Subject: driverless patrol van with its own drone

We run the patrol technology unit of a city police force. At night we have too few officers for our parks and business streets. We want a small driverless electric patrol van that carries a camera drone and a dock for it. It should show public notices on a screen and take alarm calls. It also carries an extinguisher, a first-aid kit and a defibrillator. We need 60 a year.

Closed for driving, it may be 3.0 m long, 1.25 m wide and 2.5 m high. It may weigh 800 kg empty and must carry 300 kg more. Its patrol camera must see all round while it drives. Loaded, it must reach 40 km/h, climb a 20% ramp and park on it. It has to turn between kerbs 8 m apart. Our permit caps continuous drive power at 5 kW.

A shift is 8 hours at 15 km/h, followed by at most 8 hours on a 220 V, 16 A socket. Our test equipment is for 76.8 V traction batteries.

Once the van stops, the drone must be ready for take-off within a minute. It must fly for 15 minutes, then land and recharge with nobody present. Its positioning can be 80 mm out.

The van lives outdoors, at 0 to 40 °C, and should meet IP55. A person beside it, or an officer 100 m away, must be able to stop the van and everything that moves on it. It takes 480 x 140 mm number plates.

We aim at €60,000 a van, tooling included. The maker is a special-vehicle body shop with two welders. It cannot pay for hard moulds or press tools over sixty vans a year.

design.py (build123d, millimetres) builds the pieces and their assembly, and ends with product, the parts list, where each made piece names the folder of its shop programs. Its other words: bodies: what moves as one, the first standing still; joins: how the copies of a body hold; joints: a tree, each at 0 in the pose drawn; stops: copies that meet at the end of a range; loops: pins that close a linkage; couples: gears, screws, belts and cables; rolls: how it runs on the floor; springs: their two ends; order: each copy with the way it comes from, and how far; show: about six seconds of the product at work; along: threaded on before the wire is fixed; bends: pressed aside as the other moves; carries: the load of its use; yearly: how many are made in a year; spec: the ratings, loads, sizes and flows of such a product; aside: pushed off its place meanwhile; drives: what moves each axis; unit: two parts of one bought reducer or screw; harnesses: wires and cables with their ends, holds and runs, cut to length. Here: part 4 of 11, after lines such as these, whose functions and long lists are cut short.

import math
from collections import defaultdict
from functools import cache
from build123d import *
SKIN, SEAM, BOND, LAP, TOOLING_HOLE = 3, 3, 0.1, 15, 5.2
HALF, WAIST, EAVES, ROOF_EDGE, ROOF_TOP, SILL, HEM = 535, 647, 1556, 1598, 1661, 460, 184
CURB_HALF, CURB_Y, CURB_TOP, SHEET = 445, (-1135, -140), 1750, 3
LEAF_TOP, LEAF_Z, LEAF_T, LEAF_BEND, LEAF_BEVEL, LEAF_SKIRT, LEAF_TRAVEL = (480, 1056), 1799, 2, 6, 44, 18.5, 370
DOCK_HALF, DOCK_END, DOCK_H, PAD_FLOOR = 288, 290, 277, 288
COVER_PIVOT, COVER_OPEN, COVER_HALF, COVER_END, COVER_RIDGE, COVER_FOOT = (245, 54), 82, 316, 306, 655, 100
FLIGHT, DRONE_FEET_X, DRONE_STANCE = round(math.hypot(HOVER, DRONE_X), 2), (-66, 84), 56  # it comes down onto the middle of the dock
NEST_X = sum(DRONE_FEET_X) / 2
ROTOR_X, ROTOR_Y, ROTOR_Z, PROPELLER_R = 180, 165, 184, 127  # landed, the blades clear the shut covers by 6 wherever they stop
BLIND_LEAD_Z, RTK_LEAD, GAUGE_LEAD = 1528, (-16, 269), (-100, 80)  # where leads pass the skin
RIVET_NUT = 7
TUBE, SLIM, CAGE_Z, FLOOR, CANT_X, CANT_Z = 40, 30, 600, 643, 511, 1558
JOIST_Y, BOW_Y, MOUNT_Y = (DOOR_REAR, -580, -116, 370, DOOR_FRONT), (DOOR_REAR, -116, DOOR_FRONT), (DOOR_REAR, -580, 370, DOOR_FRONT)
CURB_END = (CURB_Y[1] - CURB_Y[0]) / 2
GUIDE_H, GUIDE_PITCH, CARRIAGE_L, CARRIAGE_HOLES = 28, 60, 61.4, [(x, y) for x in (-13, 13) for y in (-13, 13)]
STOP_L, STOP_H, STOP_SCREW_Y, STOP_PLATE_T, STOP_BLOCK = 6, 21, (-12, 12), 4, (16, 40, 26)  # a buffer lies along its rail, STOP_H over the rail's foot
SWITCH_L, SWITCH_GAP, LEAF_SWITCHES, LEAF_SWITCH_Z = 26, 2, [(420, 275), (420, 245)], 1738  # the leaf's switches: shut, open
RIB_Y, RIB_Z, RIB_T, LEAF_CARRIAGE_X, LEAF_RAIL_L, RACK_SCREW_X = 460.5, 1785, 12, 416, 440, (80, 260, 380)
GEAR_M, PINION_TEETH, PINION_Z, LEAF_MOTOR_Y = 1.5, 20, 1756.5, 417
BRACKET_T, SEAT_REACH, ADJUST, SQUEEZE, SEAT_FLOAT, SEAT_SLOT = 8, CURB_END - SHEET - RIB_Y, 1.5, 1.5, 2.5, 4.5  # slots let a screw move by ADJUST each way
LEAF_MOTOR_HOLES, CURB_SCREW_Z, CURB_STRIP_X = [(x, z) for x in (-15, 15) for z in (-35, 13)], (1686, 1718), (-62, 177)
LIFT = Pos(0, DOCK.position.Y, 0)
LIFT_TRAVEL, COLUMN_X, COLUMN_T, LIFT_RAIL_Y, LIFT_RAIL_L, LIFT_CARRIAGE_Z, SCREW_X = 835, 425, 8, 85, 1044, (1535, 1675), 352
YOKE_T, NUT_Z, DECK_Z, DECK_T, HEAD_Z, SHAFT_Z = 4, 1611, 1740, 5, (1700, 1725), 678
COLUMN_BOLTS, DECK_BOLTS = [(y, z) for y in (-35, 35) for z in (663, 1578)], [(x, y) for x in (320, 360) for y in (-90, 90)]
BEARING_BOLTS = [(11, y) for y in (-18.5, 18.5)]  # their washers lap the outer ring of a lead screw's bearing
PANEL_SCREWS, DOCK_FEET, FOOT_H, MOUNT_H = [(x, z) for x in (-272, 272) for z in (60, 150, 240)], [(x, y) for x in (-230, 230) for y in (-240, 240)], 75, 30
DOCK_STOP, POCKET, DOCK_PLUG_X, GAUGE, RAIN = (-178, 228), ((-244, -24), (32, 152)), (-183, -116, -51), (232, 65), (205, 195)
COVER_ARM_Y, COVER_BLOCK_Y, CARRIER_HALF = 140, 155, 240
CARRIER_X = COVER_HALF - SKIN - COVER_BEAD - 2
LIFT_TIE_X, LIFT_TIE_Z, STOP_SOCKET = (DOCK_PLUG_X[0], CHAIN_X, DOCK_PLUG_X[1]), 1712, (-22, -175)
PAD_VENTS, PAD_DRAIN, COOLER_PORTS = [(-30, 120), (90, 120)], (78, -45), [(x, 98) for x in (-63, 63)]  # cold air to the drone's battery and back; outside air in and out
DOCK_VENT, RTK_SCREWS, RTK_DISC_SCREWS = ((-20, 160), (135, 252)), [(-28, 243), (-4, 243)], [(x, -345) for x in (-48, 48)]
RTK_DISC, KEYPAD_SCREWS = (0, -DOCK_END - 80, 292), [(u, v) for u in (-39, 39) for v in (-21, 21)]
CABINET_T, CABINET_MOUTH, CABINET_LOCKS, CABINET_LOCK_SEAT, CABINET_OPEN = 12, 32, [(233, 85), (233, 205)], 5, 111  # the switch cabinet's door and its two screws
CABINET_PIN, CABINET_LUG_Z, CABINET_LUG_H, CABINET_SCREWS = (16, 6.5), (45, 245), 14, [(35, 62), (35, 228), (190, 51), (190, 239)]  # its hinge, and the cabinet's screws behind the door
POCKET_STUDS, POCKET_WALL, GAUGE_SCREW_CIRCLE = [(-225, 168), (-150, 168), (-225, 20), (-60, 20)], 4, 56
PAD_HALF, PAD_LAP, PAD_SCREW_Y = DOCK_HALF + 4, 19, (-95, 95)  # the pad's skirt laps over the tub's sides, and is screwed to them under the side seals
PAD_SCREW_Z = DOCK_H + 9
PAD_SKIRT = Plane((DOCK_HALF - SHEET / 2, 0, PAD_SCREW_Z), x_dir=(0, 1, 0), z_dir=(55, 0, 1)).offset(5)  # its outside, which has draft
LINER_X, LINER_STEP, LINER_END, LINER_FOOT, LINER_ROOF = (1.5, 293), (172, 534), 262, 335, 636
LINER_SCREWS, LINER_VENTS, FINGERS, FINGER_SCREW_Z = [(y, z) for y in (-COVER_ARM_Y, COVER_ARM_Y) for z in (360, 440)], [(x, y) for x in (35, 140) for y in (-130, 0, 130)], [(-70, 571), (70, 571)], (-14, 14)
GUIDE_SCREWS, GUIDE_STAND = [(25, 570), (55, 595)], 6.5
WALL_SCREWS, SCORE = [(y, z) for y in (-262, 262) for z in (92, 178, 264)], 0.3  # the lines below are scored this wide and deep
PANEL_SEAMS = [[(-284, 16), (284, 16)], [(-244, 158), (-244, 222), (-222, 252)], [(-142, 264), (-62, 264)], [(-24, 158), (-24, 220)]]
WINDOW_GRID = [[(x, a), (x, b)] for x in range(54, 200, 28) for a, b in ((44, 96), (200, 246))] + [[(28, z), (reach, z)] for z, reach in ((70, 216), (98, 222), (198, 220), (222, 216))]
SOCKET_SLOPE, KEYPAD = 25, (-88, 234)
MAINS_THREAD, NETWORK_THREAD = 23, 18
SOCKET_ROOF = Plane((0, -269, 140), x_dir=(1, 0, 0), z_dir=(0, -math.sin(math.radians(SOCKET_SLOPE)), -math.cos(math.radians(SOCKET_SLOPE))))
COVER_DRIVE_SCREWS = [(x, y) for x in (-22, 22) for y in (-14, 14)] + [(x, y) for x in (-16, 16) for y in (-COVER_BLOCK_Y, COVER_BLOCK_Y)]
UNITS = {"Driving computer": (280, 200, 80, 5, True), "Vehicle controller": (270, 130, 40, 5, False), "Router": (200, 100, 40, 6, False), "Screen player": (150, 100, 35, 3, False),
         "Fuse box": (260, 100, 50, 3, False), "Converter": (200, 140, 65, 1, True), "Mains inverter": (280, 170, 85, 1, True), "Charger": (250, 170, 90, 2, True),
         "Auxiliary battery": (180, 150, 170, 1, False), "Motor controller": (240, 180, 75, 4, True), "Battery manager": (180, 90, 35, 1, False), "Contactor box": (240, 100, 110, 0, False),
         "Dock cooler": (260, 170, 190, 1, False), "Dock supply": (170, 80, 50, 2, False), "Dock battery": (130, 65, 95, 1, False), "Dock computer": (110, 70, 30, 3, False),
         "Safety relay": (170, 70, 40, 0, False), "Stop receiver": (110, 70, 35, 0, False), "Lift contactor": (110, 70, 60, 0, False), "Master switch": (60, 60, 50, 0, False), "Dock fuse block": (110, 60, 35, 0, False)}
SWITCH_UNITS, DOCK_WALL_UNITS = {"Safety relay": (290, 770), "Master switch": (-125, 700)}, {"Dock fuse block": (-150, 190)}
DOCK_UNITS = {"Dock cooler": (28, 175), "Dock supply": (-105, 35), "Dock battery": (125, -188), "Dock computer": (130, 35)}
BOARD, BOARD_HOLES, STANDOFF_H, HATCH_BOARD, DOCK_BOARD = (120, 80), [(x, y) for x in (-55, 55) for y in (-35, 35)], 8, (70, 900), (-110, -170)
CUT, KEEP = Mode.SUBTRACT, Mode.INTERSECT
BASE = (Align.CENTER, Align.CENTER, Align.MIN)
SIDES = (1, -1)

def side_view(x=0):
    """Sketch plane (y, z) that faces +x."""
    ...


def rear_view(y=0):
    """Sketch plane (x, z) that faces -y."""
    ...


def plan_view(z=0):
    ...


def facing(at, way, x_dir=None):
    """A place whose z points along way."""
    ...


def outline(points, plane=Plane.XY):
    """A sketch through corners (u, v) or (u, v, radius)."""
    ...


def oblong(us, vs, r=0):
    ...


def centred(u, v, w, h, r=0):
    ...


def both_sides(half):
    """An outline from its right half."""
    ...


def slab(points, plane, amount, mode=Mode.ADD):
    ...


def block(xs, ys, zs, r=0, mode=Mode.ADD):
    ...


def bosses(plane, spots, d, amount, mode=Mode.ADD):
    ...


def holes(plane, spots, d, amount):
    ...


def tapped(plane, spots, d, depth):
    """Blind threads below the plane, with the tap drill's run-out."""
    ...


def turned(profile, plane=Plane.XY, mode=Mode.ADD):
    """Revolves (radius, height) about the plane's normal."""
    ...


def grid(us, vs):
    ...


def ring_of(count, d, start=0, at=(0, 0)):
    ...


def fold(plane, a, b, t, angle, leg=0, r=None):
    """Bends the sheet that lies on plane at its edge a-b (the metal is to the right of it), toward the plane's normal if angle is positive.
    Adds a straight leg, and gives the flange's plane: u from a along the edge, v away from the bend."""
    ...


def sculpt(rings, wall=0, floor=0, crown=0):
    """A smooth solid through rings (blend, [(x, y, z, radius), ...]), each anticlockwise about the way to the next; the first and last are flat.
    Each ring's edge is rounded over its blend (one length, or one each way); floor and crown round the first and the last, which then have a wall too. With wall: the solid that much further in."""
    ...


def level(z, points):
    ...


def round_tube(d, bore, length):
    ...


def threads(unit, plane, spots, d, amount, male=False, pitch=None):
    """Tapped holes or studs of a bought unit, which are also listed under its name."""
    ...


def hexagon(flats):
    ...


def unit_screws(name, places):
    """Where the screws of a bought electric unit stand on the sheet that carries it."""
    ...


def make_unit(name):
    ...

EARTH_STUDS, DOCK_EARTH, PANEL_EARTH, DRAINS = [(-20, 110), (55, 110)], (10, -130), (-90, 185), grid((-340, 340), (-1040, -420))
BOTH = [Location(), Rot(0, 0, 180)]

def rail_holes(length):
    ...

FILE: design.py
@cache
def make_roof_leaf():
    """The right leaf, shut; its mitres are welded and dressed."""
    top, (wide, long), relief = plan_view(LEAF_Z - LEAF_T), LEAF_TOP, 1
    corners = [(3, long / 2), (wide, long / 2), (wide, -long / 2), (3, -long / 2)]
    first = LEAF_BEND * math.sin(math.radians(60))
    last = first + LEAF_BEVEL / 2 - relief
    square, mitre = [(0, 0), (0, LEAF_BEVEL)], [(0, 0), (0, relief), (first, relief), (last, LEAF_BEVEL - relief), (last, LEAF_BEVEL)]
    with BuildPart() as leaf:
        slab(corners, top, LEAF_T)
        for a, b, start, end in zip(corners, corners[1:], (square, mitre, mitre), (mitre, mitre, square)):
            bevel, length = fold(top, a, b, LEAF_T, -60, r=LEAF_BEND), math.dist(a, b)
            slab([(length + u, v) for u, v in end] + [(-u, v) for u, v in reversed(start)], bevel, LEAF_T)
            fold(bevel, (-start[-1][0], LEAF_BEVEL), (length + end[-1][0], LEAF_BEVEL), LEAF_T, -30, LEAF_SKIRT, LEAF_BEND)
    return leaf.part


@cache
def make_leaf_seal():
    """A frame under the leaf. Shut, its lip and the other leaf's are squeezed by a third, and its apron closes on the curb's seal at the side and both ends."""
    under, end, side = LEAF_Z - LEAF_T, CURB_END + 2.5, CURB_HALF + 22
    with BuildPart() as seal:
        block((-SQUEEZE, side + 8), (-end - 8, end + 8), (CURB_TOP - 4, under))
        block((-SQUEEZE, side), (-end, end), (CURB_TOP + 5, under), mode=CUT)
        block((-SQUEEZE, CURB_HALF + 3 - SQUEEZE), (-end, end), (CURB_TOP - 4, under), mode=CUT)
        block((3, 14), (32 - RIB_Y, RIB_Y - 32), (LEAF_Z - 14, under))
        block((-SQUEEZE, 3), (-LEAF_TOP[1] / 2, LEAF_TOP[1] / 2), (LEAF_Z - 14, LEAF_Z))
    return seal.part


LEAF_RAIL_X = LEAF_CARRIAGE_X - LEAF_TRAVEL / 2
RIB_L = LEAF_TRAVEL + CARRIAGE_L + 2 * STOP_L


@cache
def make_leaf_rib():
    """Flat bar; the origin is over the middle of its rail."""
    with BuildPart() as rib:
        Box(RIB_L, 40, RIB_T)
        holes(plan_view(-RIB_T / 2), [(x, 0) for x in rail_holes(LEAF_RAIL_L)], 4, RIB_T)
        for side in SIDES:
            tapped(Plane(facing((side * RIB_L / 2, 0, 0), (side, 0, 0))), grid(STOP_SCREW_Y, [0]), 4, 10)
        tapped(rear_view(-20), [(x - LEAF_RAIL_X, 0) for x in RACK_SCREW_X], 5, 12)
    return rib.part


@cache
def make_stop_plate():
    """On the end of a rib, with the buffer in its tapped hole; v = 0 is the rail's foot."""
    with BuildPart() as plate:
        slab([(-19, 0.5 - RIB_T, 2), (19, 0.5 - RIB_T, 2), (19, 2, 5), (7, STOP_H + 6, 4), (-7, STOP_H + 6, 4), (-19, 2, 5)], Plane.XY, -STOP_PLATE_T)
        holes(Plane.XY, grid(STOP_SCREW_Y, [-RIB_T / 2]), 4.5, -STOP_PLATE_T)
        holes(Plane.XY, [(0, STOP_H)], 4, -STOP_PLATE_T)
    return plate.part


@cache
def make_switch_plate():
    x, ys = LEAF_SWITCHES[0][0], [y for _, y in LEAF_SWITCHES]
    with BuildPart() as plate:
        slab(oblong((x - 14, CURB_HALF - SHEET), (min(ys) - 14, max(ys) + 14)), plan_view(LEAF_SWITCH_Z), 6)
        holes(plan_view(LEAF_SWITCH_Z), LEAF_SWITCHES, 12, 6)
    return plate.part


@cache
def make_leaf_flag():
    """Hangs under the leaf, and stands over a switch at one end of the travel."""
    with BuildPart() as flag:
        block((-6, 6), (-10, 10), (LEAF_SWITCH_Z + SWITCH_L + SWITCH_GAP, LEAF_Z - LEAF_T))
    return flag.part


@cache
def make_leaf_rack():
    """Origin: on the pitch line, in the gap that the pinion stands in when the leaf is open; the teeth point down."""
    pitch, slope, start = math.pi * GEAR_M, math.tan(math.radians(20)), LEAF_CARRIAGE_X - LEAF_TRAVEL
    gap = [(pitch / 4 + 0.05 + (GEAR_M + 1) * slope, -GEAR_M - 1), (pitch / 4 + 0.05 - 1.25 * GEAR_M * slope, 1.25 * GEAR_M)]
    with BuildPart() as rack:
        block((-4.5 * pitch, 82.5 * pitch), (-5, 5), (-GEAR_M, 27 - GEAR_M))
        extrude([outline([(u + k * pitch, v) for u, v in both_sides(gap)], rear_view(5)) for k in range(-4, 83)], amount=10, dir=(0, -1, 0), mode=CUT)
        holes(rear_view(5), [(x - start, RIB_Z + RIB_T / 2 - PINION_Z - GEAR_M * PINION_TEETH / 2) for x in RACK_SCREW_X], 5.5, 10)
    return rack.part

@cache
def make_leaf_pinion():
    pitch_r = GEAR_M * PINION_TEETH / 2
    base_r, root_r, tip_r = pitch_r * math.cos(math.radians(20)), pitch_r - 1.25 * GEAR_M, pitch_r + GEAR_M

    def flank_point(r, k, hand):
        roll = math.acos(min(base_r / r, 1))
        half = (math.pi * GEAR_M / 2 - 0.1) / (2 * pitch_r) + math.tan(math.radians(20)) - math.radians(20) - math.tan(roll) + roll
        return Vector(r, 0).rotate(Axis.Z, 360 * k / PINION_TEETH + hand * math.degrees(half))

    radii = [base_r + (tip_r - base_r) * f for f in (0, 0.25, 0.6, 1)]
    with BuildPart() as pinion:
        with BuildSketch():
            with BuildLine():
                for k in range(PINION_TEETH):
                    for hand in SIDES:
                        Line(flank_point(root_r, k, hand), flank_point(base_r, k, hand))
                        Spline([flank_point(r, k, hand) for r in radii])
                    Line(flank_point(tip_r, k, -1), flank_point(tip_r, k, 1))
                    Line(flank_point(root_r, k, 1), flank_point(root_r, k + 1, -1))
            make_face()
        extrude(amount=10)
        bosses(plan_view(10), [(0, 0)], 20, 8)
        Hole(4)
        holes(side_view(-10), [(0, 14)], 3, 20)
    return pinion.part


@cache
def make_leaf_motor_plate():
    """About the motor's shaft; its slots set the pinion's mesh."""
    with BuildPart() as plate:
        slab([(-24, -60, 4), (CURB_HALF - SHEET - LEAF_CARRIAGE_X, -60), (CURB_HALF - SHEET - LEAF_CARRIAGE_X, 21, 4), (-24, 21, 4)], rear_view(SHEET), SHEET)
        for x, z in LEAF_MOTOR_HOLES:
            slab(centred(x, z, 4.5, 4.5 + 2 * ADJUST, 2.2), rear_view(SHEET), SHEET, CUT)
        holes(rear_view(SHEET), [(0, 0)], 14 + 2 * ADJUST, SHEET)
    return plate.part


@cache
def make_leaf_motor():
    with BuildPart() as motor:
        slab(oblong((-20, 20), (-40, 18), 3), rear_view(0), 33)
        bosses(rear_view(1), [(0, 0)], 13, 1)
        bosses(plan_view(-40), [(0, -16.5)], 31.5, -62)
        holes(rear_view(1), [(0, 0)], 8.06, 30)
        threads("leaf motor", rear_view(0), LEAF_MOTOR_HOLES, 4, 6)
    return motor.part


@cache
def make_leaf_motor_shaft():
    with BuildPart() as shaft:
        bosses(rear_view(23), [(0, 0)], 7.98, 51.9)
        holes(side_view(-5), [(9, 0)], 3, 10)
    return shaft.part


# Dock lift: one gear motor, two bevel boxes, two hanging Tr16 x 4 screws

LIFT_RAIL_Z = (sum(LIFT_CARRIAGE_Z) - LIFT_TRAVEL) / 2
LIFT_STOP = LIFT_CARRIAGE_Z[1] + CARRIAGE_L / 2 + STOP_L + STOP_BLOCK[0] / 2 - LIFT_RAIL_Z  # from the middle of a rail to its stop blocks
LIFT_SENSOR_Y, LIFT_SENSOR_Z = 52, (LIFT_CARRIAGE_Z[0] - LIFT_TRAVEL, LIFT_CARRIAGE_Z[0])  # they see only the head of the flag screw in the yoke
HEAD_SCREWS, NUT_SCREWS = grid((-15, 15), [sum(HEAD_Z) / 2]), ring_of(4, 40, 45)
BEVEL_FEET, LIFT_MOTOR_FEET = grid((-18, 18), (-40, 40)), grid((-24, 24), (-52, 52))


@cache
def make_lift_column():
    face = side_view(COLUMN_X)
    with BuildPart() as column:
        slab(oblong((-120, 120), (FLOOR, HEAD_Z[1] + 5), 5), face, COLUMN_T)
        for z in (880, 1120, 1360):
            slab(centred(0, z, 100, 190, 30), face, COLUMN_T, CUT)
        holes(face, grid((-LIFT_RAIL_Y, LIFT_RAIL_Y), [LIFT_RAIL_Z + z for z in rail_holes(LIFT_RAIL_L)]), 4, COLUMN_T)
        holes(face, [(side * LIFT_RAIL_Y + y, LIFT_RAIL_Z + end * LIFT_STOP) for side, end in grid(SIDES, SIDES) for y in STOP_SCREW_Y], 5.5, COLUMN_T)
        holes(face, COLUMN_BOLTS, 9, COLUMN_T)
        holes(face, HEAD_SCREWS, 9, COLUMN_T)
        holes(face, grid([LIFT_SENSOR_Y], LIFT_SENSOR_Z), 12, COLUMN_T)
    return column.part


@cache
def make_stop_block():
    """At the end of a rail, with its buffer toward +x."""
    with BuildPart() as stop:
        Box(*STOP_BLOCK, align=BASE)
        tapped(Plane(OVER), grid([0], STOP_SCREW_Y), 5, 14)
        tapped(side_view(STOP_BLOCK[0] / 2), [(0, STOP_H)], 4, 8)
    return stop.part


@cache
def make_lift_bearer():
    with BuildPart() as bearer:
        block((-6, 6), (BOW_Y[0] + TUBE / 2, BOW_Y[1] - TUBE / 2), (CANT_Z, ROOF_EDGE))
        holes(side_view(-6), [(LIFT.position.Y + y, z) for y, z in COLUMN_BOLTS[1::2]], 8, 12)
    return bearer.part


@cache
def make_lift_foot():
    with BuildPart() as foot:
        slab(oblong((-65, 65), (FLOOR, FLOOR + TUBE)), side_view(COLUMN_X + COLUMN_T), 12)
        holes(side_view(COLUMN_X + COLUMN_T), COLUMN_BOLTS[::2], 8, 12)
    return foot.part


@cache
def make_lift_yoke():
    web, top, tab = side_view(COLUMN_X - GUIDE_H - YOKE_T), DECK_Z - 2 * YOKE_T, NUT_Z - YOKE_T
    with BuildPart() as yoke:
        slab(both_sides([(135, LIFT_CARRIAGE_Z[0] - 35, 10), (135, top), (45, top), (45, tab - 10, 3), (36, tab - 10, 3), (36, tab)]), web, YOKE_T)
        for a, b in ((-135, -45), (45, 135)):
            fold(web, (a, top), (b, top), YOKE_T, -90, 85)
        fold(web, (-36, tab), (36, tab), YOKE_T, -90, 66)
        holes(web, [(y + u, z + v) for y, z in grid((-LIFT_RAIL_Y, LIFT_RAIL_Y), LIFT_CARRIAGE_Z) for u, v in CARRIAGE_HOLES], 4.5, YOKE_T)
        holes(web, COLUMN_BOLTS[1::2], 16, YOKE_T)  # way in for the column's screws
        holes(plan_view(DECK_Z), DECK_BOLTS, 6.6, -YOKE_T)
        holes(web, [(LIFT_SENSOR_Y, LIFT_SENSOR_Z[1])], 9, YOKE_T)
        holes(plan_view(NUT_Z), [(SCREW_X, 0)], 26.5, YOKE_T)
        holes(Plane((SCREW_X, 0, NUT_Z)), NUT_SCREWS, 5.5, YOKE_T)
    return yoke.part


def make_lift_platform():
    deck = plan_view(DECK_Z)
    with BuildPart() as platform:
        slab(oblong((-385, 385), (-290, 290)), deck, DECK_T)
        for side in SIDES:
            fold(deck, (-385 * side, 290 * side), (385 * side, 290 * side), DECK_T, -90, 36, r=7)
            slab(centred(side * 385, 0, 126, 64, 12), deck, DECK_T, CUT)  # passes the screw and its head block
        slab(centred(0, 0, 380, 300, 40), deck, DECK_T, CUT)  # the dock drains through here
        holes(rear_view(-290), [(x + side * 7, LIFT_TIE_Z) for x, side in grid(LIFT_TIE_X, SIDES)], 6, 20)  # for the ties of the three hanging leads
        for side, (x, y) in grid(SIDES, DECK_BOLTS):  # slots take up the scatter of the columns' distance
            slab(centred(side * x, y, 6.6 + 2 * ADJUST, 6.6, 3.2), deck, DECK_T, CUT)
        holes(deck, DOCK_FEET, 9, DECK_T)
    return platform.part


@cache
def make_screw_head_block():
    """Carries the bearing that the screw hangs from; two bolts with washers hold it down when the lift pushes on something. Origin: on the screw's axis, on top."""
    high, reach = HEAD_Z[1] - HEAD_Z[0], COLUMN_X - SCREW_X
    with BuildPart() as head:
        slab([(-22, -25, 15), (reach, -25), (reach, 25), (-22, 25, 15)], plan_view(-high), high)
        holes(Plane.XY, [(0, 0)], 20, -high)
        holes(Plane.XY, [(0, 0)], 25.99, -8)  # seat of bearing 6000, M7
        tapped(Plane.XY, BEARING_BOLTS, 6, 16)
        tapped(side_view(reach), [(y, -high / 2) for y, _ in HEAD_SCREWS], 8, 16)
    return head.part


@cache
def make_bearing_outer():
    return round_tube(26, 15.2, 8)


@cache
def make_bearing_inner():
    return round_tube(15.1, 10, 8)


@cache
def make_lead_screw():
    foot, shoulder = SHAFT_Z + 54, HEAD_Z[1] - 8
    with BuildPart() as screw:
        turned([(0, foot), (4.99, foot), (4.99, foot + 20), (8, foot + 20), (8, shoulder - 4), (7, shoulder - 4), (7, shoulder), (5, shoulder), (5, HEAD_Z[1]), (0, HEAD_Z[1])])
        threads("lead screw", plan_view(HEAD_Z[1]), [(0, 0)], 10, 13, male=True)
        holes(rear_view(6), [(0, foot + 9)], 3, 12)
    return screw.part


@cache
def make_lead_nut():
    with BuildPart() as nut:
        turned([(8.05, -12), (25, -12), (25, 0), (13, 0), (13, 24), (8.05, 24)])
        threads("lead nut", Plane.XY, NUT_SCREWS, 5, -12)
    return nut.part


@cache
def make_coupling():
    """Two pinned hubs and an elastic spider, which gives 1 degree and 1 along the shaft: the pair on a line shaft take up 4 of offset. Drawn in one"""
    with BuildPart() as coupling:
        turned([(5.5, -20), (12.5, -20), (12.5, -6), (11.5, -6), (11.5, 6), (12.5, 6), (12.5, 20), (5.5, 20), (5, 19.5), (5, -19.5)])
        holes(rear_view(13), [(0, -11), (0, 11)], 3, 26)
    return coupling.part


LINE_SHAFT = (64, SCREW_X - 54)


@cache
def make_line_shaft():
    with BuildPart() as shaft:
        bosses(side_view(LINE_SHAFT[0]), [(0, 0)], 10, LINE_SHAFT[1] - LINE_SHAFT[0])
        holes(rear_view(6), [(LINE_SHAFT[0] + 9, 0), (LINE_SHAFT[1] - 9, 0)], 3, 12)
    return shaft.part


@cache
def make_bevel_box():
    """About the point where its shafts cross."""
    with BuildPart() as box:
        block((-30, 30), (-30, 30), (FLOOR - SHAFT_Z, 30), 5)
        block((-30, 30), (-48, 48), (FLOOR - SHAFT_Z, FLOOR - SHAFT_Z + 6), 5)
        Box(44, 44, 44, mode=CUT)
        holes(Plane.XY, [(0, 0)], 10.06, 30)
        holes(side_view(), [(0, 0)], 10.06, -30)
        holes(Plane.XY, BEVEL_FEET, 5.5, -40)
    return box.part


@cache
def make_bevel_shaft():
    with BuildPart() as shaft:
        turned([(0, 12), (11.5, 12), (19.5, 20), (19.5, 21.9), (4.99, 21.9), (4.99, 50), (0, 50)])
        holes(rear_view(6), [(0, 41)], 3, 12)
    return shaft.part


def make_lift_motor():
    with BuildPart() as motor:
        block((-36, 36), (-42, 42), (FLOOR - SHAFT_Z, 62), 8)
        block((-36, 36), (-60, 60), (FLOOR - SHAFT_Z, FLOOR - SHAFT_Z + 6), 5)
        bosses(plan_view(62), [(0, 8)], 64, 155)  # with the brake on top
        holes(side_view(-36), [(0, 0)], 10.06, 72)
        holes(side_view(-10), [(0, 0)], 50, 20)
        holes(Plane.XY, LIFT_MOTOR_FEET, 5.5, -40)
    return motor.part


def make_lift_motor_shaft():
    with BuildPart() as shaft:
        bosses(side_view(-60), [(0, 0)], 9.98, 120)
        bosses(side_view(-9.9), [(0, 0)], 48, 19.8)  # worm wheel
        holes(rear_view(6), [(-51, 0), (51, 0)], 3, 12)
    return shaft.part


@cache
def make_proximity_switch():
    with BuildPart() as switch:
        bosses(Plane.XY, [(0, 0)], 11, 8)
        threads("switch", Plane.XY, [(0, 0)], 12, -SWITCH_L, male=True, pitch=1)
        slab(hexagon(17), Plane.XY, 4)
    return switch.part


# Drone dock

@cache
def make_dock_tub():
    flat, long = DOCK_HALF - 2 * SHEET, DOCK_END - 3 * SHEET
    high = DOCK_H - 2 * SHEET
    with BuildPart() as tub:
        slab(oblong((-flat, flat), (-long, long)), Plane.XY, SHEET)
        for side in SIDES:
            wall = fold(Plane.XY, (side * flat, side * long), (side * flat, -side * long), SHEET, 90, high)
            fold(wall, (0, 8), (0, high), SHEET, 90, 22)
            fold(wall, (2 * long, high), (2 * long, 8), SHEET, 90, 22)
            slab([(long - 130, high), (long + 130, high), (long + 130, high + PAD_LAP, 5), (long - 130, high + PAD_LAP, 5)], wall, SHEET)
            for y in (-COVER_ARM_Y, COVER_ARM_Y):  # the cover's arms swing through these
                block((side * 250, side * 300), (y - 7, y + 7), (-1, 112), mode=CUT)
        slab(oblong(*DOCK_VENT, 6), side_view(-300), 600, CUT)
        holes(side_view(-300), [(-55, 238)], 14, 600)  # way in for the release key
        holes(side_view(300), [GAUGE_LEAD], 20, -20)
        holes(side_view(-300), WALL_SCREWS, 4, 300 - DOCK_HALF + SHEET)
        holes(side_view(300), WALL_SCREWS, 4, DOCK_HALF - SHEET - 300)
        holes(rear_view(DOCK_END), PANEL_SCREWS, RIVET_NUT, 2 * DOCK_END)
        holes(Plane.XY, DOCK_FEET, 9, SHEET)
        holes(Plane.XY, [DOCK_EARTH], 5, SHEET)
        holes(Plane.XY, [PAD_DRAIN, DOCK_UNITS["Dock cooler"]], 14, SHEET)  # for the pad's drain and the cooler's condensate
        holes(Plane.XY, [STOP_SOCKET], 22.3, SHEET)
        holes(side_view(-300), grid(PAD_SCREW_Y, [PAD_SCREW_Z]), RIVET_NUT, 600)
        holes(side_view(-DOCK_HALF), unit_screws("Dock fuse block", DOCK_WALL_UNITS), RIVET_NUT, SHEET)
        holes(Plane.XY, [(side * (COVER_PIVOT[0] + x), y) for side in SIDES for x, y in COVER_DRIVE_SCREWS], 5.5, SHEET)
        holes(Plane.XY, [spot for name in DOCK_UNITS for spot in unit_screws(name, DOCK_UNITS)], RIVET_NUT, SHEET)
        holes(Plane((*DOCK_BOARD, 0)), BOARD_HOLES, 3, SHEET)
    return tub.part


@cache
def make_dock_foot():
    """A channel across the dock; its holes lie on y = 0."""
    with BuildPart() as foot:
        slab(oblong((-270, 270), (-25, 30)), Plane.XY, SHEET)
        web = fold(Plane.XY, (-270, 30), (270, 30), SHEET, 90, FOOT_H - 4 * SHEET)
        fold(web, (0, FOOT_H - 4 * SHEET), (540, FOOT_H - 4 * SHEET), SHEET, 90, 55)
        holes(Plane.XY, [(x, 0) for x, y in DOCK_FEET if y > 0], 9, FOOT_H)
        holes(plan_view(FOOT_H), [(x, y - DOCK_FEET[1][1]) for x, y in unit_screws("Dock cooler", DOCK_UNITS)[:1]], 9, -SHEET)
    return foot.part


@cache
def make_isolator():
    with BuildPart() as isolator:
        turned([(0, 0), (20, 0), (20, 3), (18, MOUNT_H / 2, 30), (20, MOUNT_H - 3), (20, MOUNT_H), (0, MOUNT_H)])
        threads("isolator", Plane.XY, [(0, 0)], 8, 12)
        threads("isolator", plan_view(MOUNT_H), [(0, 0)], 8, 16, male=True)
    return isolator.part


@cache
def make_dock_grille():
    (y0, y1), (z0, z1) = DOCK_VENT
    with BuildPart() as grille:
        slab(oblong((y0 - 12, y1 + 12), (z0 - 12, z1 + 12), 6), side_view(), 2)
        for z in range(z0 + 10, z1, 17):
            slab(oblong((y0 + 40, y1 - 8), (z - 3, z + 3), 2), side_view(), 2, CUT)
    return grille.part


def end_panel():
    slab(oblong((-DOCK_HALF, DOCK_HALF), (0, DOCK_H), 3), rear_view(SHEET - DOCK_END), SHEET)
    holes(rear_view(SHEET - DOCK_END), PANEL_SCREWS, 5.5, SHEET)


def make_dock_front_panel():
    with BuildPart() as panel:
        end_panel()
        for (x, z), k in grid(COOLER_PORTS, range(-4, 5)):  # the cooler's air slots
            slab(centred(-x - DOCK_UNITS["Dock cooler"][0], SHEET + z + 17 * k, 106, 9, 3), rear_view(SHEET - DOCK_END), SHEET, CUT)
    return panel.part


def window_outline(inset=0):
    cut = 48 + 0.4 * inset
    return [(10 + inset, 26 + inset, 10), (258 - cut, 26 + inset, 14), (258 - inset, 26 + cut, 14), (258 - inset, 264 - cut, 14), (258 - cut, 264 - inset, 14), (10 + inset, 264 - inset, 10)]


def score(plane, lines):
    """Fine grooves along these rows of points."""
    for line in lines:
        for a, b in zip(line, line[1:]):
            start, way = plane.from_local_coords(a), plane.from_local_coords(b) - plane.from_local_coords(a)
            slab(oblong((0, way.length), (-SCORE / 2, SCORE / 2)), Plane(start, way, plane.z_dir), -SCORE, CUT)


def door_level(proud):
    """A sketch plane so far outside the service panel."""
    return rear_view(-DOCK_END - proud)


def make_dock_service_panel():
    face = door_level(-SHEET)
    with BuildPart() as panel:
        end_panel()
        slab(window_outline(CABINET_MOUTH), face, SHEET, CUT)
        for z in CABINET_LUG_Z:
            slab(centred(CABINET_PIN[0], z, 10, CABINET_LUG_H + 1, 0.5), face, SHEET, CUT)
        holes(face, CABINET_SCREWS + CABINET_LOCKS, 5.5, SHEET)
        slab(oblong(*POCKET, 16), face, SHEET, CUT)
        holes(face, [DOCK_STOP], 22.3, SHEET)  # IEC 60947-5-1 panel hole
        holes(face, [KEYPAD], 12, SHEET)
        holes(face, [(KEYPAD[0] + u, KEYPAD[1] + v) for u, v in KEYPAD_SCREWS], 3, SHEET)
        holes(face, [PANEL_EARTH, *POCKET_STUDS], 5, SHEET)  # for flush studs
        holes(face, [RTK_LEAD], 8, SHEET)
        holes(face, RTK_SCREWS, RIVET_NUT, SHEET)
        score(face.offset(SHEET), PANEL_SEAMS)
    return panel.part


@cache
def make_clinch_stud():
    with BuildPart() as stud:
        Cylinder(2.5, 16, align=BASE)
    return stud.part


def make_window_frame():
    """The switch cabinet's door. It swings on two pins in its left stile, and two screws at its right edge draw it onto the seal."""
    x, proud = CABINET_PIN
    with BuildPart() as frame:
        slab(window_outline(), door_level(1), CABINET_T - 1)
        fillet(frame.faces().sort_by(Axis.Y)[0].edges(), 4)
        with BuildPart(mode=CUT):  # the hinge's edge is round
            block((0, x), (-DOCK_END - proud, -DOCK_END), (0, DOCK_H))
            bosses(Plane.XY, [(x, -DOCK_END - proud)], 12.2, DOCK_H, CUT)
        slab(window_outline(18), door_level(0), CABINET_T, CUT)
        slab(window_outline(11.5), door_level(0), 3, CUT)
        slab(window_outline(14), door_level(CABINET_T), -3 - BOND, CUT)
        bosses(door_level(4.5), CABINET_LOCKS, 16, CABINET_T - 4.5)
        bosses(door_level(0), CABINET_LOCKS, 11, 4.5)
        for u, v in CABINET_LOCKS:
            slab(centred(u + 6, v, 8, 12), door_level(4.5), 4)
        holes(door_level(0), CABINET_LOCKS, 5.2, CABINET_T)
        holes(door_level(CABINET_LOCK_SEAT), CABINET_LOCKS, 11, CABINET_T)
        for z, way, play in zip(CABINET_LUG_Z, SIDES, (0.5, 2)):  # one lug locates it, and the other has room
            slab(centred(x - 1.5, z, 15.6, CABINET_LUG_H + play), door_level(0), CABINET_T, CUT)
            holes(plan_view(z + 16 * way), [(x, -DOCK_END - proud)], 4.2, -40 * way)
    return frame.part


def make_dock_window():
    """Bonded in the door's rebate."""
    with BuildPart() as pane:
        slab(window_outline(14.4), door_level(CABINET_T), -3)
        holes(door_level(CABINET_T), CABINET_LOCKS, 16.6, -3)
        score(door_level(CABINET_T), WINDOW_GRID)
    return pane.part


def make_cabinet_seal():
    """Sponge tape on the panel, which the shut door squeezes from 4.2 to 3"""
    with BuildPart() as seal:
        slab(window_outline(12.5), door_level(0), 4.2)
        slab(window_outline(17), door_level(0), 4.2, CUT)
    return seal.part


def make_breaker_box():
    back = rear_view(SHEET - DOCK_END + 50)
    with BuildPart() as box:
        slab(window_outline(13), back, 50)
        slab(window_outline(CABINET_MOUTH), back.offset(20), 30, CUT)
        for x in (118, 138, 158):  # breakers
            slab(centred(x, 148, 18, 60), back.offset(20), 16)
            slab(centred(x, 146, 12, 10), back.offset(36), 9)
        slab(centred(196, 145, 44, 90, 4), back.offset(20), 12)
        slab(centred(84, 148, 42, 60), back.offset(20), 12)  # base of the plug-in surge protector
        add(make_surge_protector(), mode=CUT)
        with BuildPart():  # the ribs round the switches
            for x in range(56, 236, 26):
                slab(centred(x, 145, 2, 200), back.offset(20), 24)
            for z in (70, 94, 145, 196, 220):
                slab(centred(134, z, 210, 2), back.offset(20), 24)
            slab(oblong((57, 220), (95, 195)), back, 50, CUT)
            slab(window_outline(CABINET_MOUTH - 2), back, 50, KEEP)
        pin, proud = CABINET_PIN
        for z in CABINET_LUG_Z:  # the door's hinge lugs, which stand through the panel
            zs = (z - CABINET_LUG_H / 2, z + CABINET_LUG_H / 2)
            block((pin - 4.5, pin + 20), (SHEET - DOCK_END, SHEET - DOCK_END + 10), zs)
            block((pin - 4.5, pin + 4.5), (-DOCK_END - proud - 4.5, SHEET - DOCK_END + 10), zs, 4.4)
            holes(plan_view(zs[0]), [(pin, -DOCK_END - proud)], 4, CABINET_LUG_H)
        threads("breaker box", door_level(-SHEET), CABINET_SCREWS + CABINET_LOCKS, 5, -12)  # brass inserts
    return box.part


def make_surge_protector():
    with BuildPart() as protector:
        slab(centred(84, 148, 36, 50), rear_view(SHEET - DOCK_END + 30), 22)
        slab(centred(84, 148, 20, 54), rear_view(SHEET - DOCK_END + 30), 3)  # its catches
    return protector.part


def make_socket_pocket():
    """The sockets hang from its sloping roof, out of the rain, each by a nut."""
    (x0, x1), (z0, z1) = POCKET
    y, rise = SHEET - DOCK_END, math.tan(math.radians(SOCKET_SLOPE))
    deep, over = SOCKET_ROOF.from_local_coords((0, -24)), POCKET_WALL * math.hypot(1, rise)
    with BuildPart() as pocket:
        slab([(y, z0 - 4), (y + 4, z0 - 4), (deep.Y + 3, z0 + 8), (deep.Y + 3, deep.Z - 3 * rise + over), (y, deep.Z + (deep.Y - y) * rise + over)], side_view(x0 - 4), x1 - x0 + 8)
        slab(oblong((x0 - 8, x1 + 8), (z0 - 20, z1 + 24), 6), rear_view(y), -3)
        slab([(y, z0), (deep.Y, z0 + 11), (deep.Y, deep.Z), (y, deep.Z + (deep.Y - y) * rise)], side_view(x0), x1 - x0, CUT)
        holes(SOCKET_ROOF, grid(DOCK_PLUG_X, [0]), 22.3, -POCKET_WALL - 1)
        holes(rear_view(y), POCKET_STUDS, 5.5, -3)
    return pocket.part


def socket_body(name, flange):
    """Its M22 shank goes through the wall, for a panel nut."""
    turned([(0, -20), (10, -20), (10, 0), (flange / 2, 0), (flange / 2, 10), (0, 10)])
    threads(name, Plane.XY, [(0, 0)], 22, -14, male=True)


@cache
def make_dock_socket():
    with BuildPart() as socket:
        socket_body("socket", 28)
        threads("socket", plan_view(10), [(0, 0)], 12, -10, pitch=1)
    return socket.part


def make_mains_socket():
    """M23 x 1, three poles. Neither of the other two sockets takes its plug."""
    with BuildPart() as socket:
        socket_body("mains socket", 30)
        threads("mains socket", plan_view(10), [(0, 0)], MAINS_THREAD, -8, pitch=1)
    return socket.part


def make_network_socket():
    """An RJ45 jack (IEC 60603-7) at the bottom of an M18 x 1 mouth."""
    with BuildPart() as socket:
        socket_body("network socket", 28)
        threads("network socket", plan_view(10), [(0, 0)], NETWORK_THREAD, -8, pitch=1)
        slab(centred(0, 0, 11.9, 8.3), plan_view(2), -14, CUT)
    return socket.part


def dock_plug(d, length, thread):
    turned([(0, 0), (d / 2, 0), (d / 2, 18), (d / 2 - 2, 20), (d / 2 - 2, length - 16), (5, length), (0, length)])
    threads(f"plug {d}", Plane.XY, [(0, 0)], thread, -7, male=True, pitch=1)


def make_power_plug():
    with BuildPart() as plug:
        dock_plug(30, 70, MAINS_THREAD)
    return plug.part


def make_data_plug():
    with BuildPart() as plug:
        dock_plug(20, 46, NETWORK_THREAD)
        slab(centred(0, 0, 11.7, 8.1), plan_view(-7), -14)
    return plug.part


def make_socket_cap():
    """On the spare signal socket."""
    with BuildPart() as cap:
        turned([(0, 0), (14, 0), (14, 12, 3), (0, 12)])
        threads("socket cap", Plane.XY, [(0, 0)], 12, -7, male=True, pitch=1)
    return cap.part


@cache
def make_stop_base():
    with BuildPart() as base:
        turned([(0, -40), (10, -40), (10, 0), (36, 0), (38, 30), (35, 30), (33, 4), (0, 4)])
        threads("stop base", Plane.XY, [(0, 0)], 22, -14, male=True)
        turned([(0, -10), (8, -10), (8, -4), (6, -4), (6, 4), (0, 4)], mode=CUT)
        for side in SIDES:
            block((side * 20, side * 50), (-26, 26), (10, 40), mode=CUT)
    return base.part


@cache
def make_panel_nut():
    with BuildPart() as nut:
        slab(hexagon(28), Plane.XY, 7)
        threads("panel nut", Plane.XY, [(0, 0)], 22, 7)
    return nut.part


@cache
def make_stop_button():
    with BuildPart() as button:
        turned([(0, -9.9), (7.9, -9.9), (7.9, -4), (5.95, -4), (5.95, 4), (13, 4), (13, 22), (21, 22), (21, 36, 6), (0, 39)])
    return button.part


def make_dock_keypad():
    with BuildPart() as keypad:
        slab(centred(0, 0, 90, 54, 6), Plane.XY, 3)
        for x in (-28, 0, 28):
            slab(centred(x, 0, 16, 22, 4), plan_view(3), 2)
        holes(plan_view(3), KEYPAD_SCREWS, 6.5, -1)
        holes(Plane.XY, KEYPAD_SCREWS, 3.4, 3)
    return keypad.part


def make_rtk_bracket():
    with BuildPart() as bracket:
        slab([(-DOCK_END, 232), (-DOCK_END - 8, 232), (-DOCK_END - 8, 256), (-DOCK_END - 50, 280, 40), (-DOCK_END - 130, 286), (-DOCK_END - 130, 292), (-DOCK_END, 292)], side_view(-38), 44)
        slab([(-70, -DOCK_END - 1), (-50, -DOCK_END - 100, 20), (50, -DOCK_END - 100, 20), (70, -DOCK_END - 1)], plan_view(286), 6)
        block((-34, 2), (-DOCK_END - 36, -DOCK_END - 5), (278, 292), 3, CUT)
        block((RTK_LEAD[0] - 4, RTK_LEAD[0] + 4), (-DOCK_END - 21, -DOCK_END), (RTK_LEAD[1] - 3, 282), mode=CUT)
        holes(rear_view(-DOCK_END), RTK_SCREWS, 5.5, 10)
        holes(plan_view(RTK_DISC[2]), RTK_DISC_SCREWS, 5.5, -6)
    return bracket.part


def make_rtk_antenna():
    with BuildPart() as antenna:
        turned([(0, 0), (66, 0), (76, 8), (76, 16), (72, 17), (70, 28, 8), (0, 32)])
        threads("RTK antenna", Plane.XY, [(x, y - RTK_DISC[1]) for x, y in RTK_DISC_SCREWS], 5, 13)
    return antenna.part


@cache
def pad_form(wall=0):
    """From 100 off, the two humps' slopes lead the feet into a steep-sided chute, which squares the drone while its gimbal is still above the pad. Ramps of 30 degrees then lead them
    into a pocket that holds them within 3. The gimbal sinks into a trough between the front feet's tracks, whose end slopes away ahead of it. The inside is"""
    def ring(half, end, z, hump=0, r=24, middle=0):
        return [(middle + sx * x, sy * y, h, radius) for sx, sy, order in ((1, -1, 1), (1, 1, -1), (-1, 1, 1), (-1, -1, -1))
                for x, y, h, radius in ((0.42 * half, end + 1, z + hump, 60), (0.72 * half, end + 0.7, z + 0.1 * hump, 60), (half, end, z, r))[::order]]
    long, wide = DRONE_FEET_X[1] - NEST_X + 12, DRONE_STANCE + 2
    with BuildPart() as form:
        add(sculpt([(0, ring(PAD_HALF, DOCK_END, DOCK_H - 20, r=14)), (4, ring(PAD_HALF - 1, DOCK_END - 3, 312, r=14)), (4, ring(277, 278, 320)), (10, ring(272, 270, 358, 14)), (10, ring(252, 240, 364, 48)),
                    (10, ring(190, 170, 360, 44, middle=NEST_X)), (6, ring(160, wide + 7, PAD_FLOOR + 56, r=10, middle=NEST_X)),
                    (5, ring(long + 4, wide + 2, PAD_FLOOR + 16, r=7, middle=NEST_X)), (0, ring(long, wide, PAD_FLOOR, r=5, middle=NEST_X))], wall, crown=2))
        add(sculpt([(0, level(PAD_FLOOR + 8, oblong((60, 196), (15 - wide, wide - 15), 10))), (0, level(430, oblong((50, 324), (8 - wide, wide - 8), 14)))], -wall, floor=5), mode=CUT)
        fillet(form.edges(Select.NEW), SKIN + 1 - wall)
    return form.part


def make_landing_pad():
    with BuildPart() as pad:
        add(pad_form())
        add(pad_form(SKIN), mode=CUT)
        block((-300, 300), (-300, 300), (DOCK_H + BOND, 450), mode=KEEP)
        holes(plan_view(DOCK_H), [PAD_DRAIN], 12 + BOND, 30)
        for turn in BOTH:
            holes(Plane(turn * PAD_SKIRT.offset(1).location), grid(PAD_SCREW_Y, [0]), 6.5, -SKIN - 2)
        for (x, y), k in grid(PAD_VENTS, (-1, 0, 1)):
            slab(centred(x, y + 15 * k, 56, 9, 4), plan_view(DOCK_H), 150, CUT)
    return pad.part


def make_pad_drain():
    """Bonded in a hole of the pocket, just under its floor."""
    return round_tube(12, 9, PAD_FLOOR + 15)


def make_dock_cooler():
    """Its cold side draws and blows through the top, and its hot side through the +y face."""
    (x, y), (_, wide, high, _, _) = DOCK_UNITS["Dock cooler"], UNITS["Dock cooler"]
    with BuildPart() as cooler:
        add(make_unit("Dock cooler"))
        for u, v in PAD_VENTS:
            slab(centred(u - x, v - y, 62, 44, 6), plan_view(high), -20, CUT)
        for port in COOLER_PORTS:
            slab(centred(*port, 110, 160, 8), rear_view(wide / 2), 20, CUT)
    return cooler.part


def make_air_duct():
    """Two ways between the cooler's cold side and the vents in the pad. They end 0.6 under it, so that a landing doesn't load them"""
    foot, neck = SHEET + UNITS["Dock cooler"][2], DOCK_H - 10
    with BuildPart() as duct:
        for vent in PAD_VENTS:
            slab(centred(*vent, 67, 49, 8), plan_view(neck), 150)
        add(pad_form(SKIN + 0.6), mode=KEEP)
        block((PAD_VENTS[0][0] - 40, PAD_VENTS[1][0] + 40), (PAD_VENTS[0][1] - 29, PAD_VENTS[0][1] + 29), (foot, foot + 2.5), 8)
        for vent in PAD_VENTS:
            slab(centred(*vent, 67, 49, 8), plan_view(foot), neck - foot)
            slab(centred(*vent, 62, 44, 6), plan_view(foot), 250, CUT)
    return duct.part


def make_cooler_shroud():
    """Leads the hot side's intake and exhaust, apart from each other and from the tub, to the front panel's slots."""
    back = UNITS["Dock cooler"][1] / 2
    deep = DOCK_END - SHEET - BOND - DOCK_UNITS["Dock cooler"][1] - back
    with BuildPart() as shroud:
        slab(centred(0, COOLER_PORTS[0][1], 246, 170, 10), rear_view(back), -deep)
        for x, z in COOLER_PORTS:
            slab(centred(math.copysign(61, x), z, 119, 165, 8), rear_view(back), -deep, CUT)
    return shroud.part


def make_charging_coil():
    with BuildPart() as coil:
        block((-60, 60), (-45, 45), (-14, 0), 12)
    return coil.part


COVER_SLOPE, COVER_TAPER = 90 - COVER_OPEN, 0.03

def on_cover(x, y):
    """A place on the shut right cover's roof."""
    return Pos(x, y, COVER_RIDGE + 1.5 * BOND - x * math.tan(math.radians(COVER_SLOPE))) * Rot(0, COVER_SLOPE, 0)


@cache
def cover_form(wall=0):
    """The right cover, shut: flat facets with rounded edges."""
    round_, eave = 16, on_cover(COVER_HALF, 0).position.Z
    facets = [((COVER_HALF, 0, 0), (1, 0, 0)), ((0, 0, COVER_RIDGE), (math.tan(math.radians(COVER_SLOPE)), 0, 1)), ((COVER_HALF, 0, eave - 40), (1, 0, 1))]
    for end in SIDES:
        facets += [((COVER_HALF, end * COVER_END, 0), (COVER_TAPER, end, 0)), ((COVER_HALF - 32, end * COVER_END, 0), (1, end, 0)), ((COVER_HALF, end * COVER_END, eave - 135), (1, end, 0.9))]
    with BuildPart() as core:
        block((-60, 400), (-400, 400), (COVER_FOOT - 70, 800))
        for at, way in facets:
            split(bisect_by=Plane(at, z_dir=way).offset(-round_), keep=Keep.BOTTOM)
        offset(amount=round_ - wall, kind=Kind.ARC)
    return core.part


def cover_shell(meeting_edge):
    add(cover_form())
    add(cover_form(SKIN), mode=CUT)
    slab([(350, COVER_FOOT), (350, 700), *meeting_edge, (178, 374, 15), (232, 311, 15), (232, COVER_FOOT)], rear_view(400), 800, KEEP)


def make_right_cover():
    with BuildPart() as cover:
        cover_shell([(-20, 700), (-20, 508, 20), (40, 383, 10)])
        for gauge in (GAUGE, RAIN):
            holes(Plane(on_cover(*gauge)), [(0, 0)], 8, -8)
            holes(Plane(on_cover(*gauge)), ring_of(3, GAUGE_SCREW_CIRCLE, 180), 3.4, -8)
    return cover.part


def make_left_cover():
    """Drawn as a right one, and turned round. A peak on each end wall reaches across the middle."""
    with BuildPart() as cover:
        cover_shell([(23, 700), (23, 508, 4), (-9, 447, 4), (22, 384, 10)])
    return cover.part


def make_ridge_seal():
    """Behind the shut right cover's edge, over the ridge and down both ends to the cover lips. The left cover's edge presses 4 into the ridge's 15, and its ends close over the legs."""
    with BuildPart() as seal:
        slab(oblong((-11, 4), (-292, 292)), Plane(on_cover(-15, 0)).offset(-SKIN - 2 * BOND), -10)
        for side in SIDES:
            leg = Plane(Pos(0, side * (COVER_END + COVER_TAPER * COVER_HALF - SKIN - BOND - 5)) * Rot(0, 0, -side * math.degrees(math.atan(COVER_TAPER))) * rear_view(5).location)
            slab([(-10, 462), (14, 462), (-11, 510), (-11, 640), (-31, 640), (-31, 504)], leg, 10)
            slab([(side * y, *rest) for y, *rest in ((290, 653), (312, 653, 13), (312, 636), (300, 636), (290, 646))], side_view(-22), 10)
            block((-32, -20), sorted((side * 311.5, side * 320)), (450, 645), mode=CUT)
    return seal.part


@cache
def make_cover_lens():
    """On each bevelled edge of the covers."""
    with BuildPart() as lens:
        slab(centred(0, 0, 20, 48, 5), Plane.XY, 1.5)
    return lens.part


@cache
def liner_form(wall=0):
    """The room under a shut cover's liner: a sloping roof, a step round the gauges' plugs, and the side."""
    (step, ledge), side, fall = LINER_STEP, LINER_X[1], math.tan(math.radians(COVER_SLOPE))
    with BuildPart() as form:
        slab([(-50, 270), (side - wall, 270), (side - wall, ledge - 7 - wall, 14 - wall), (step - wall, ledge - wall, 8 + wall), (step - wall, LINER_ROOF - (step - wall) * fall - 1.01 * wall, 14 - wall),
              (-50, LINER_ROOF + 50 * fall - 1.01 * wall)], rear_view(300), 600)
        for end in SIDES:
            split(bisect_by=Plane((side, end * LINER_END, 0), z_dir=(COVER_TAPER, end, 0)).offset(-wall), keep=Keep.BOTTOM)
        fillet([e for e in form.edges() if abs(e.center().Y) > 200 and e.center().Z > 271 and e.center().X > -49], 8 - wall)
    return form.part


def liner_end(end, inward=0):
    """The place of a sketch (x, z) in one of the liner's end walls."""
    return Pos(LINER_X[1], end * (LINER_END - inward)) * Rot(0, 0, -end * math.degrees(math.atan(COVER_TAPER))) * Pos(-LINER_X[1], 0) * rear_view().location


@cache
def make_cover_liner():
    """The dark moulding inside each cover, screwed to its two arms. It hides the carrier and the gauges' leads, and carries the fingers. The blade tips of the landed drone pass through its two slots."""
    (mouth, side), (step, ledge) = LINER_X, LINER_STEP
    with BuildPart() as liner:
        add(liner_form())
        add(liner_form(SKIN), mode=CUT)
        slab([(mouth, 700), (mouth, ledge + 14), (step - 24, ledge + 14, 10), (step - 24, ledge - 22, 10), (side - 14, ledge - 22, 10), (side - 14, LINER_FOOT), (350, LINER_FOOT), (350, 700)], rear_view(300), 600, KEEP)
        for y in (-ROTOR_Y, ROTOR_Y):
            slab(centred(y, PAD_FLOOR + ROTOR_Z + 27, 150, 22, 8), side_view(side), -10, CUT)
        holes(side_view(side), LINER_SCREWS, 3.4, -SKIN)
        holes(side_view(step), [(y, z + v) for y, z in FINGERS for v in FINGER_SCREW_Z], 3.2, -SKIN)
        for x, y in LINER_VENTS:
            holes(Plane(on_cover(x, y)), [(0, 0)], 6, -30)
        for end in SIDES:
            holes(Plane(liner_end(end, -1)), GUIDE_SCREWS, 3.2, end * (SKIN + 2))
    return liner.part


@cache
def make_cover_guide():
    """A pointed blade inside each end of the left cover's liner. It noses into the right cover's liner, and lines the two up as they shut."""
    with BuildPart() as guide:
        slab([(70, 556, 5), (70, 606, 5), (-16, 616, 5), (-44, 574, 5), (-44, 536, 5), (-14, 488, 5), (14, 500, 5)], plan_view(-1.5), 3)
        chamfer([e for e in guide.edges() if abs(e.center().Z) > 1], 1)
        bosses(plan_view(-GUIDE_STAND), GUIDE_SCREWS, 10, 2 * GUIDE_STAND)
        holes(plan_view(-GUIDE_STAND), GUIDE_SCREWS, 2.3, 2 * GUIDE_STAND)
    return guide.part


@cache
def make_propeller_bumper():
    """A latticed finger on the liner's step, with a broad head. Shut, it lies 18 over the landed drone's blades, and catches them if a bump throws the drone up."""
    with BuildPart() as bumper:
        slab([(-22, 0), (22, 0), (-8, 100), (-42, 94)], side_view(-11), 22)
        slab([(-44, 92), (-4, 98), (-14, 128, 4), (-48, 120, 4)], side_view(-16), 32)
        for k in range(5):
            lean, middle = (-1) ** k, -6.5 - 3.1 * k
            slab([(middle + 3 - 12 * lean, 15 + 12 * k), (middle + 11 * lean, 24 + 12 * k), (middle - 3 - 12 * lean, 33 + 12 * k)], side_view(-11), 22, CUT)
        holes(Plane.XY, grid([0], FINGER_SCREW_Z), 2.3, 9)
    return bumper.part


PAD_ARCH, SIDE_SEAL_Z, LIP_Y = [(-256, 340, 0), (-130, 340, 200), (0, 358, 300), (130, 340, 200), (256, 340, 0)], (292, 308), 279


@cache
def make_pad_seal():
    """Arches along each end of the pad; the lips of the shut covers press on its top."""
    with BuildPart() as seal:
        slab(PAD_ARCH + [(x, z + 8, r) for x, z, r in PAD_ARCH[::-1]], rear_view(-260), 36)
        add(pad_form(-BOND), mode=CUT)
    return seal.part


@cache
def make_side_seal():
    """Along each side of the pad. The shut cover's carrier presses 3 into it, and the arms 1."""
    low, high = SIDE_SEAL_Z
    with BuildPart() as seal:
        slab([(280, low), (CARRIER_X + 3, low, 5), (CARRIER_X + 3, high, 5), (280, high)], rear_view(CARRIER_HALF), 2 * CARRIER_HALF)
        add(pad_form(-BOND), mode=CUT)
        for y in (-COVER_ARM_Y, COVER_ARM_Y):
            block((LINER_X[1] + 1, COVER_HALF), (y - 4, y + 4), SIDE_SEAL_Z, mode=CUT)
    return seal.part
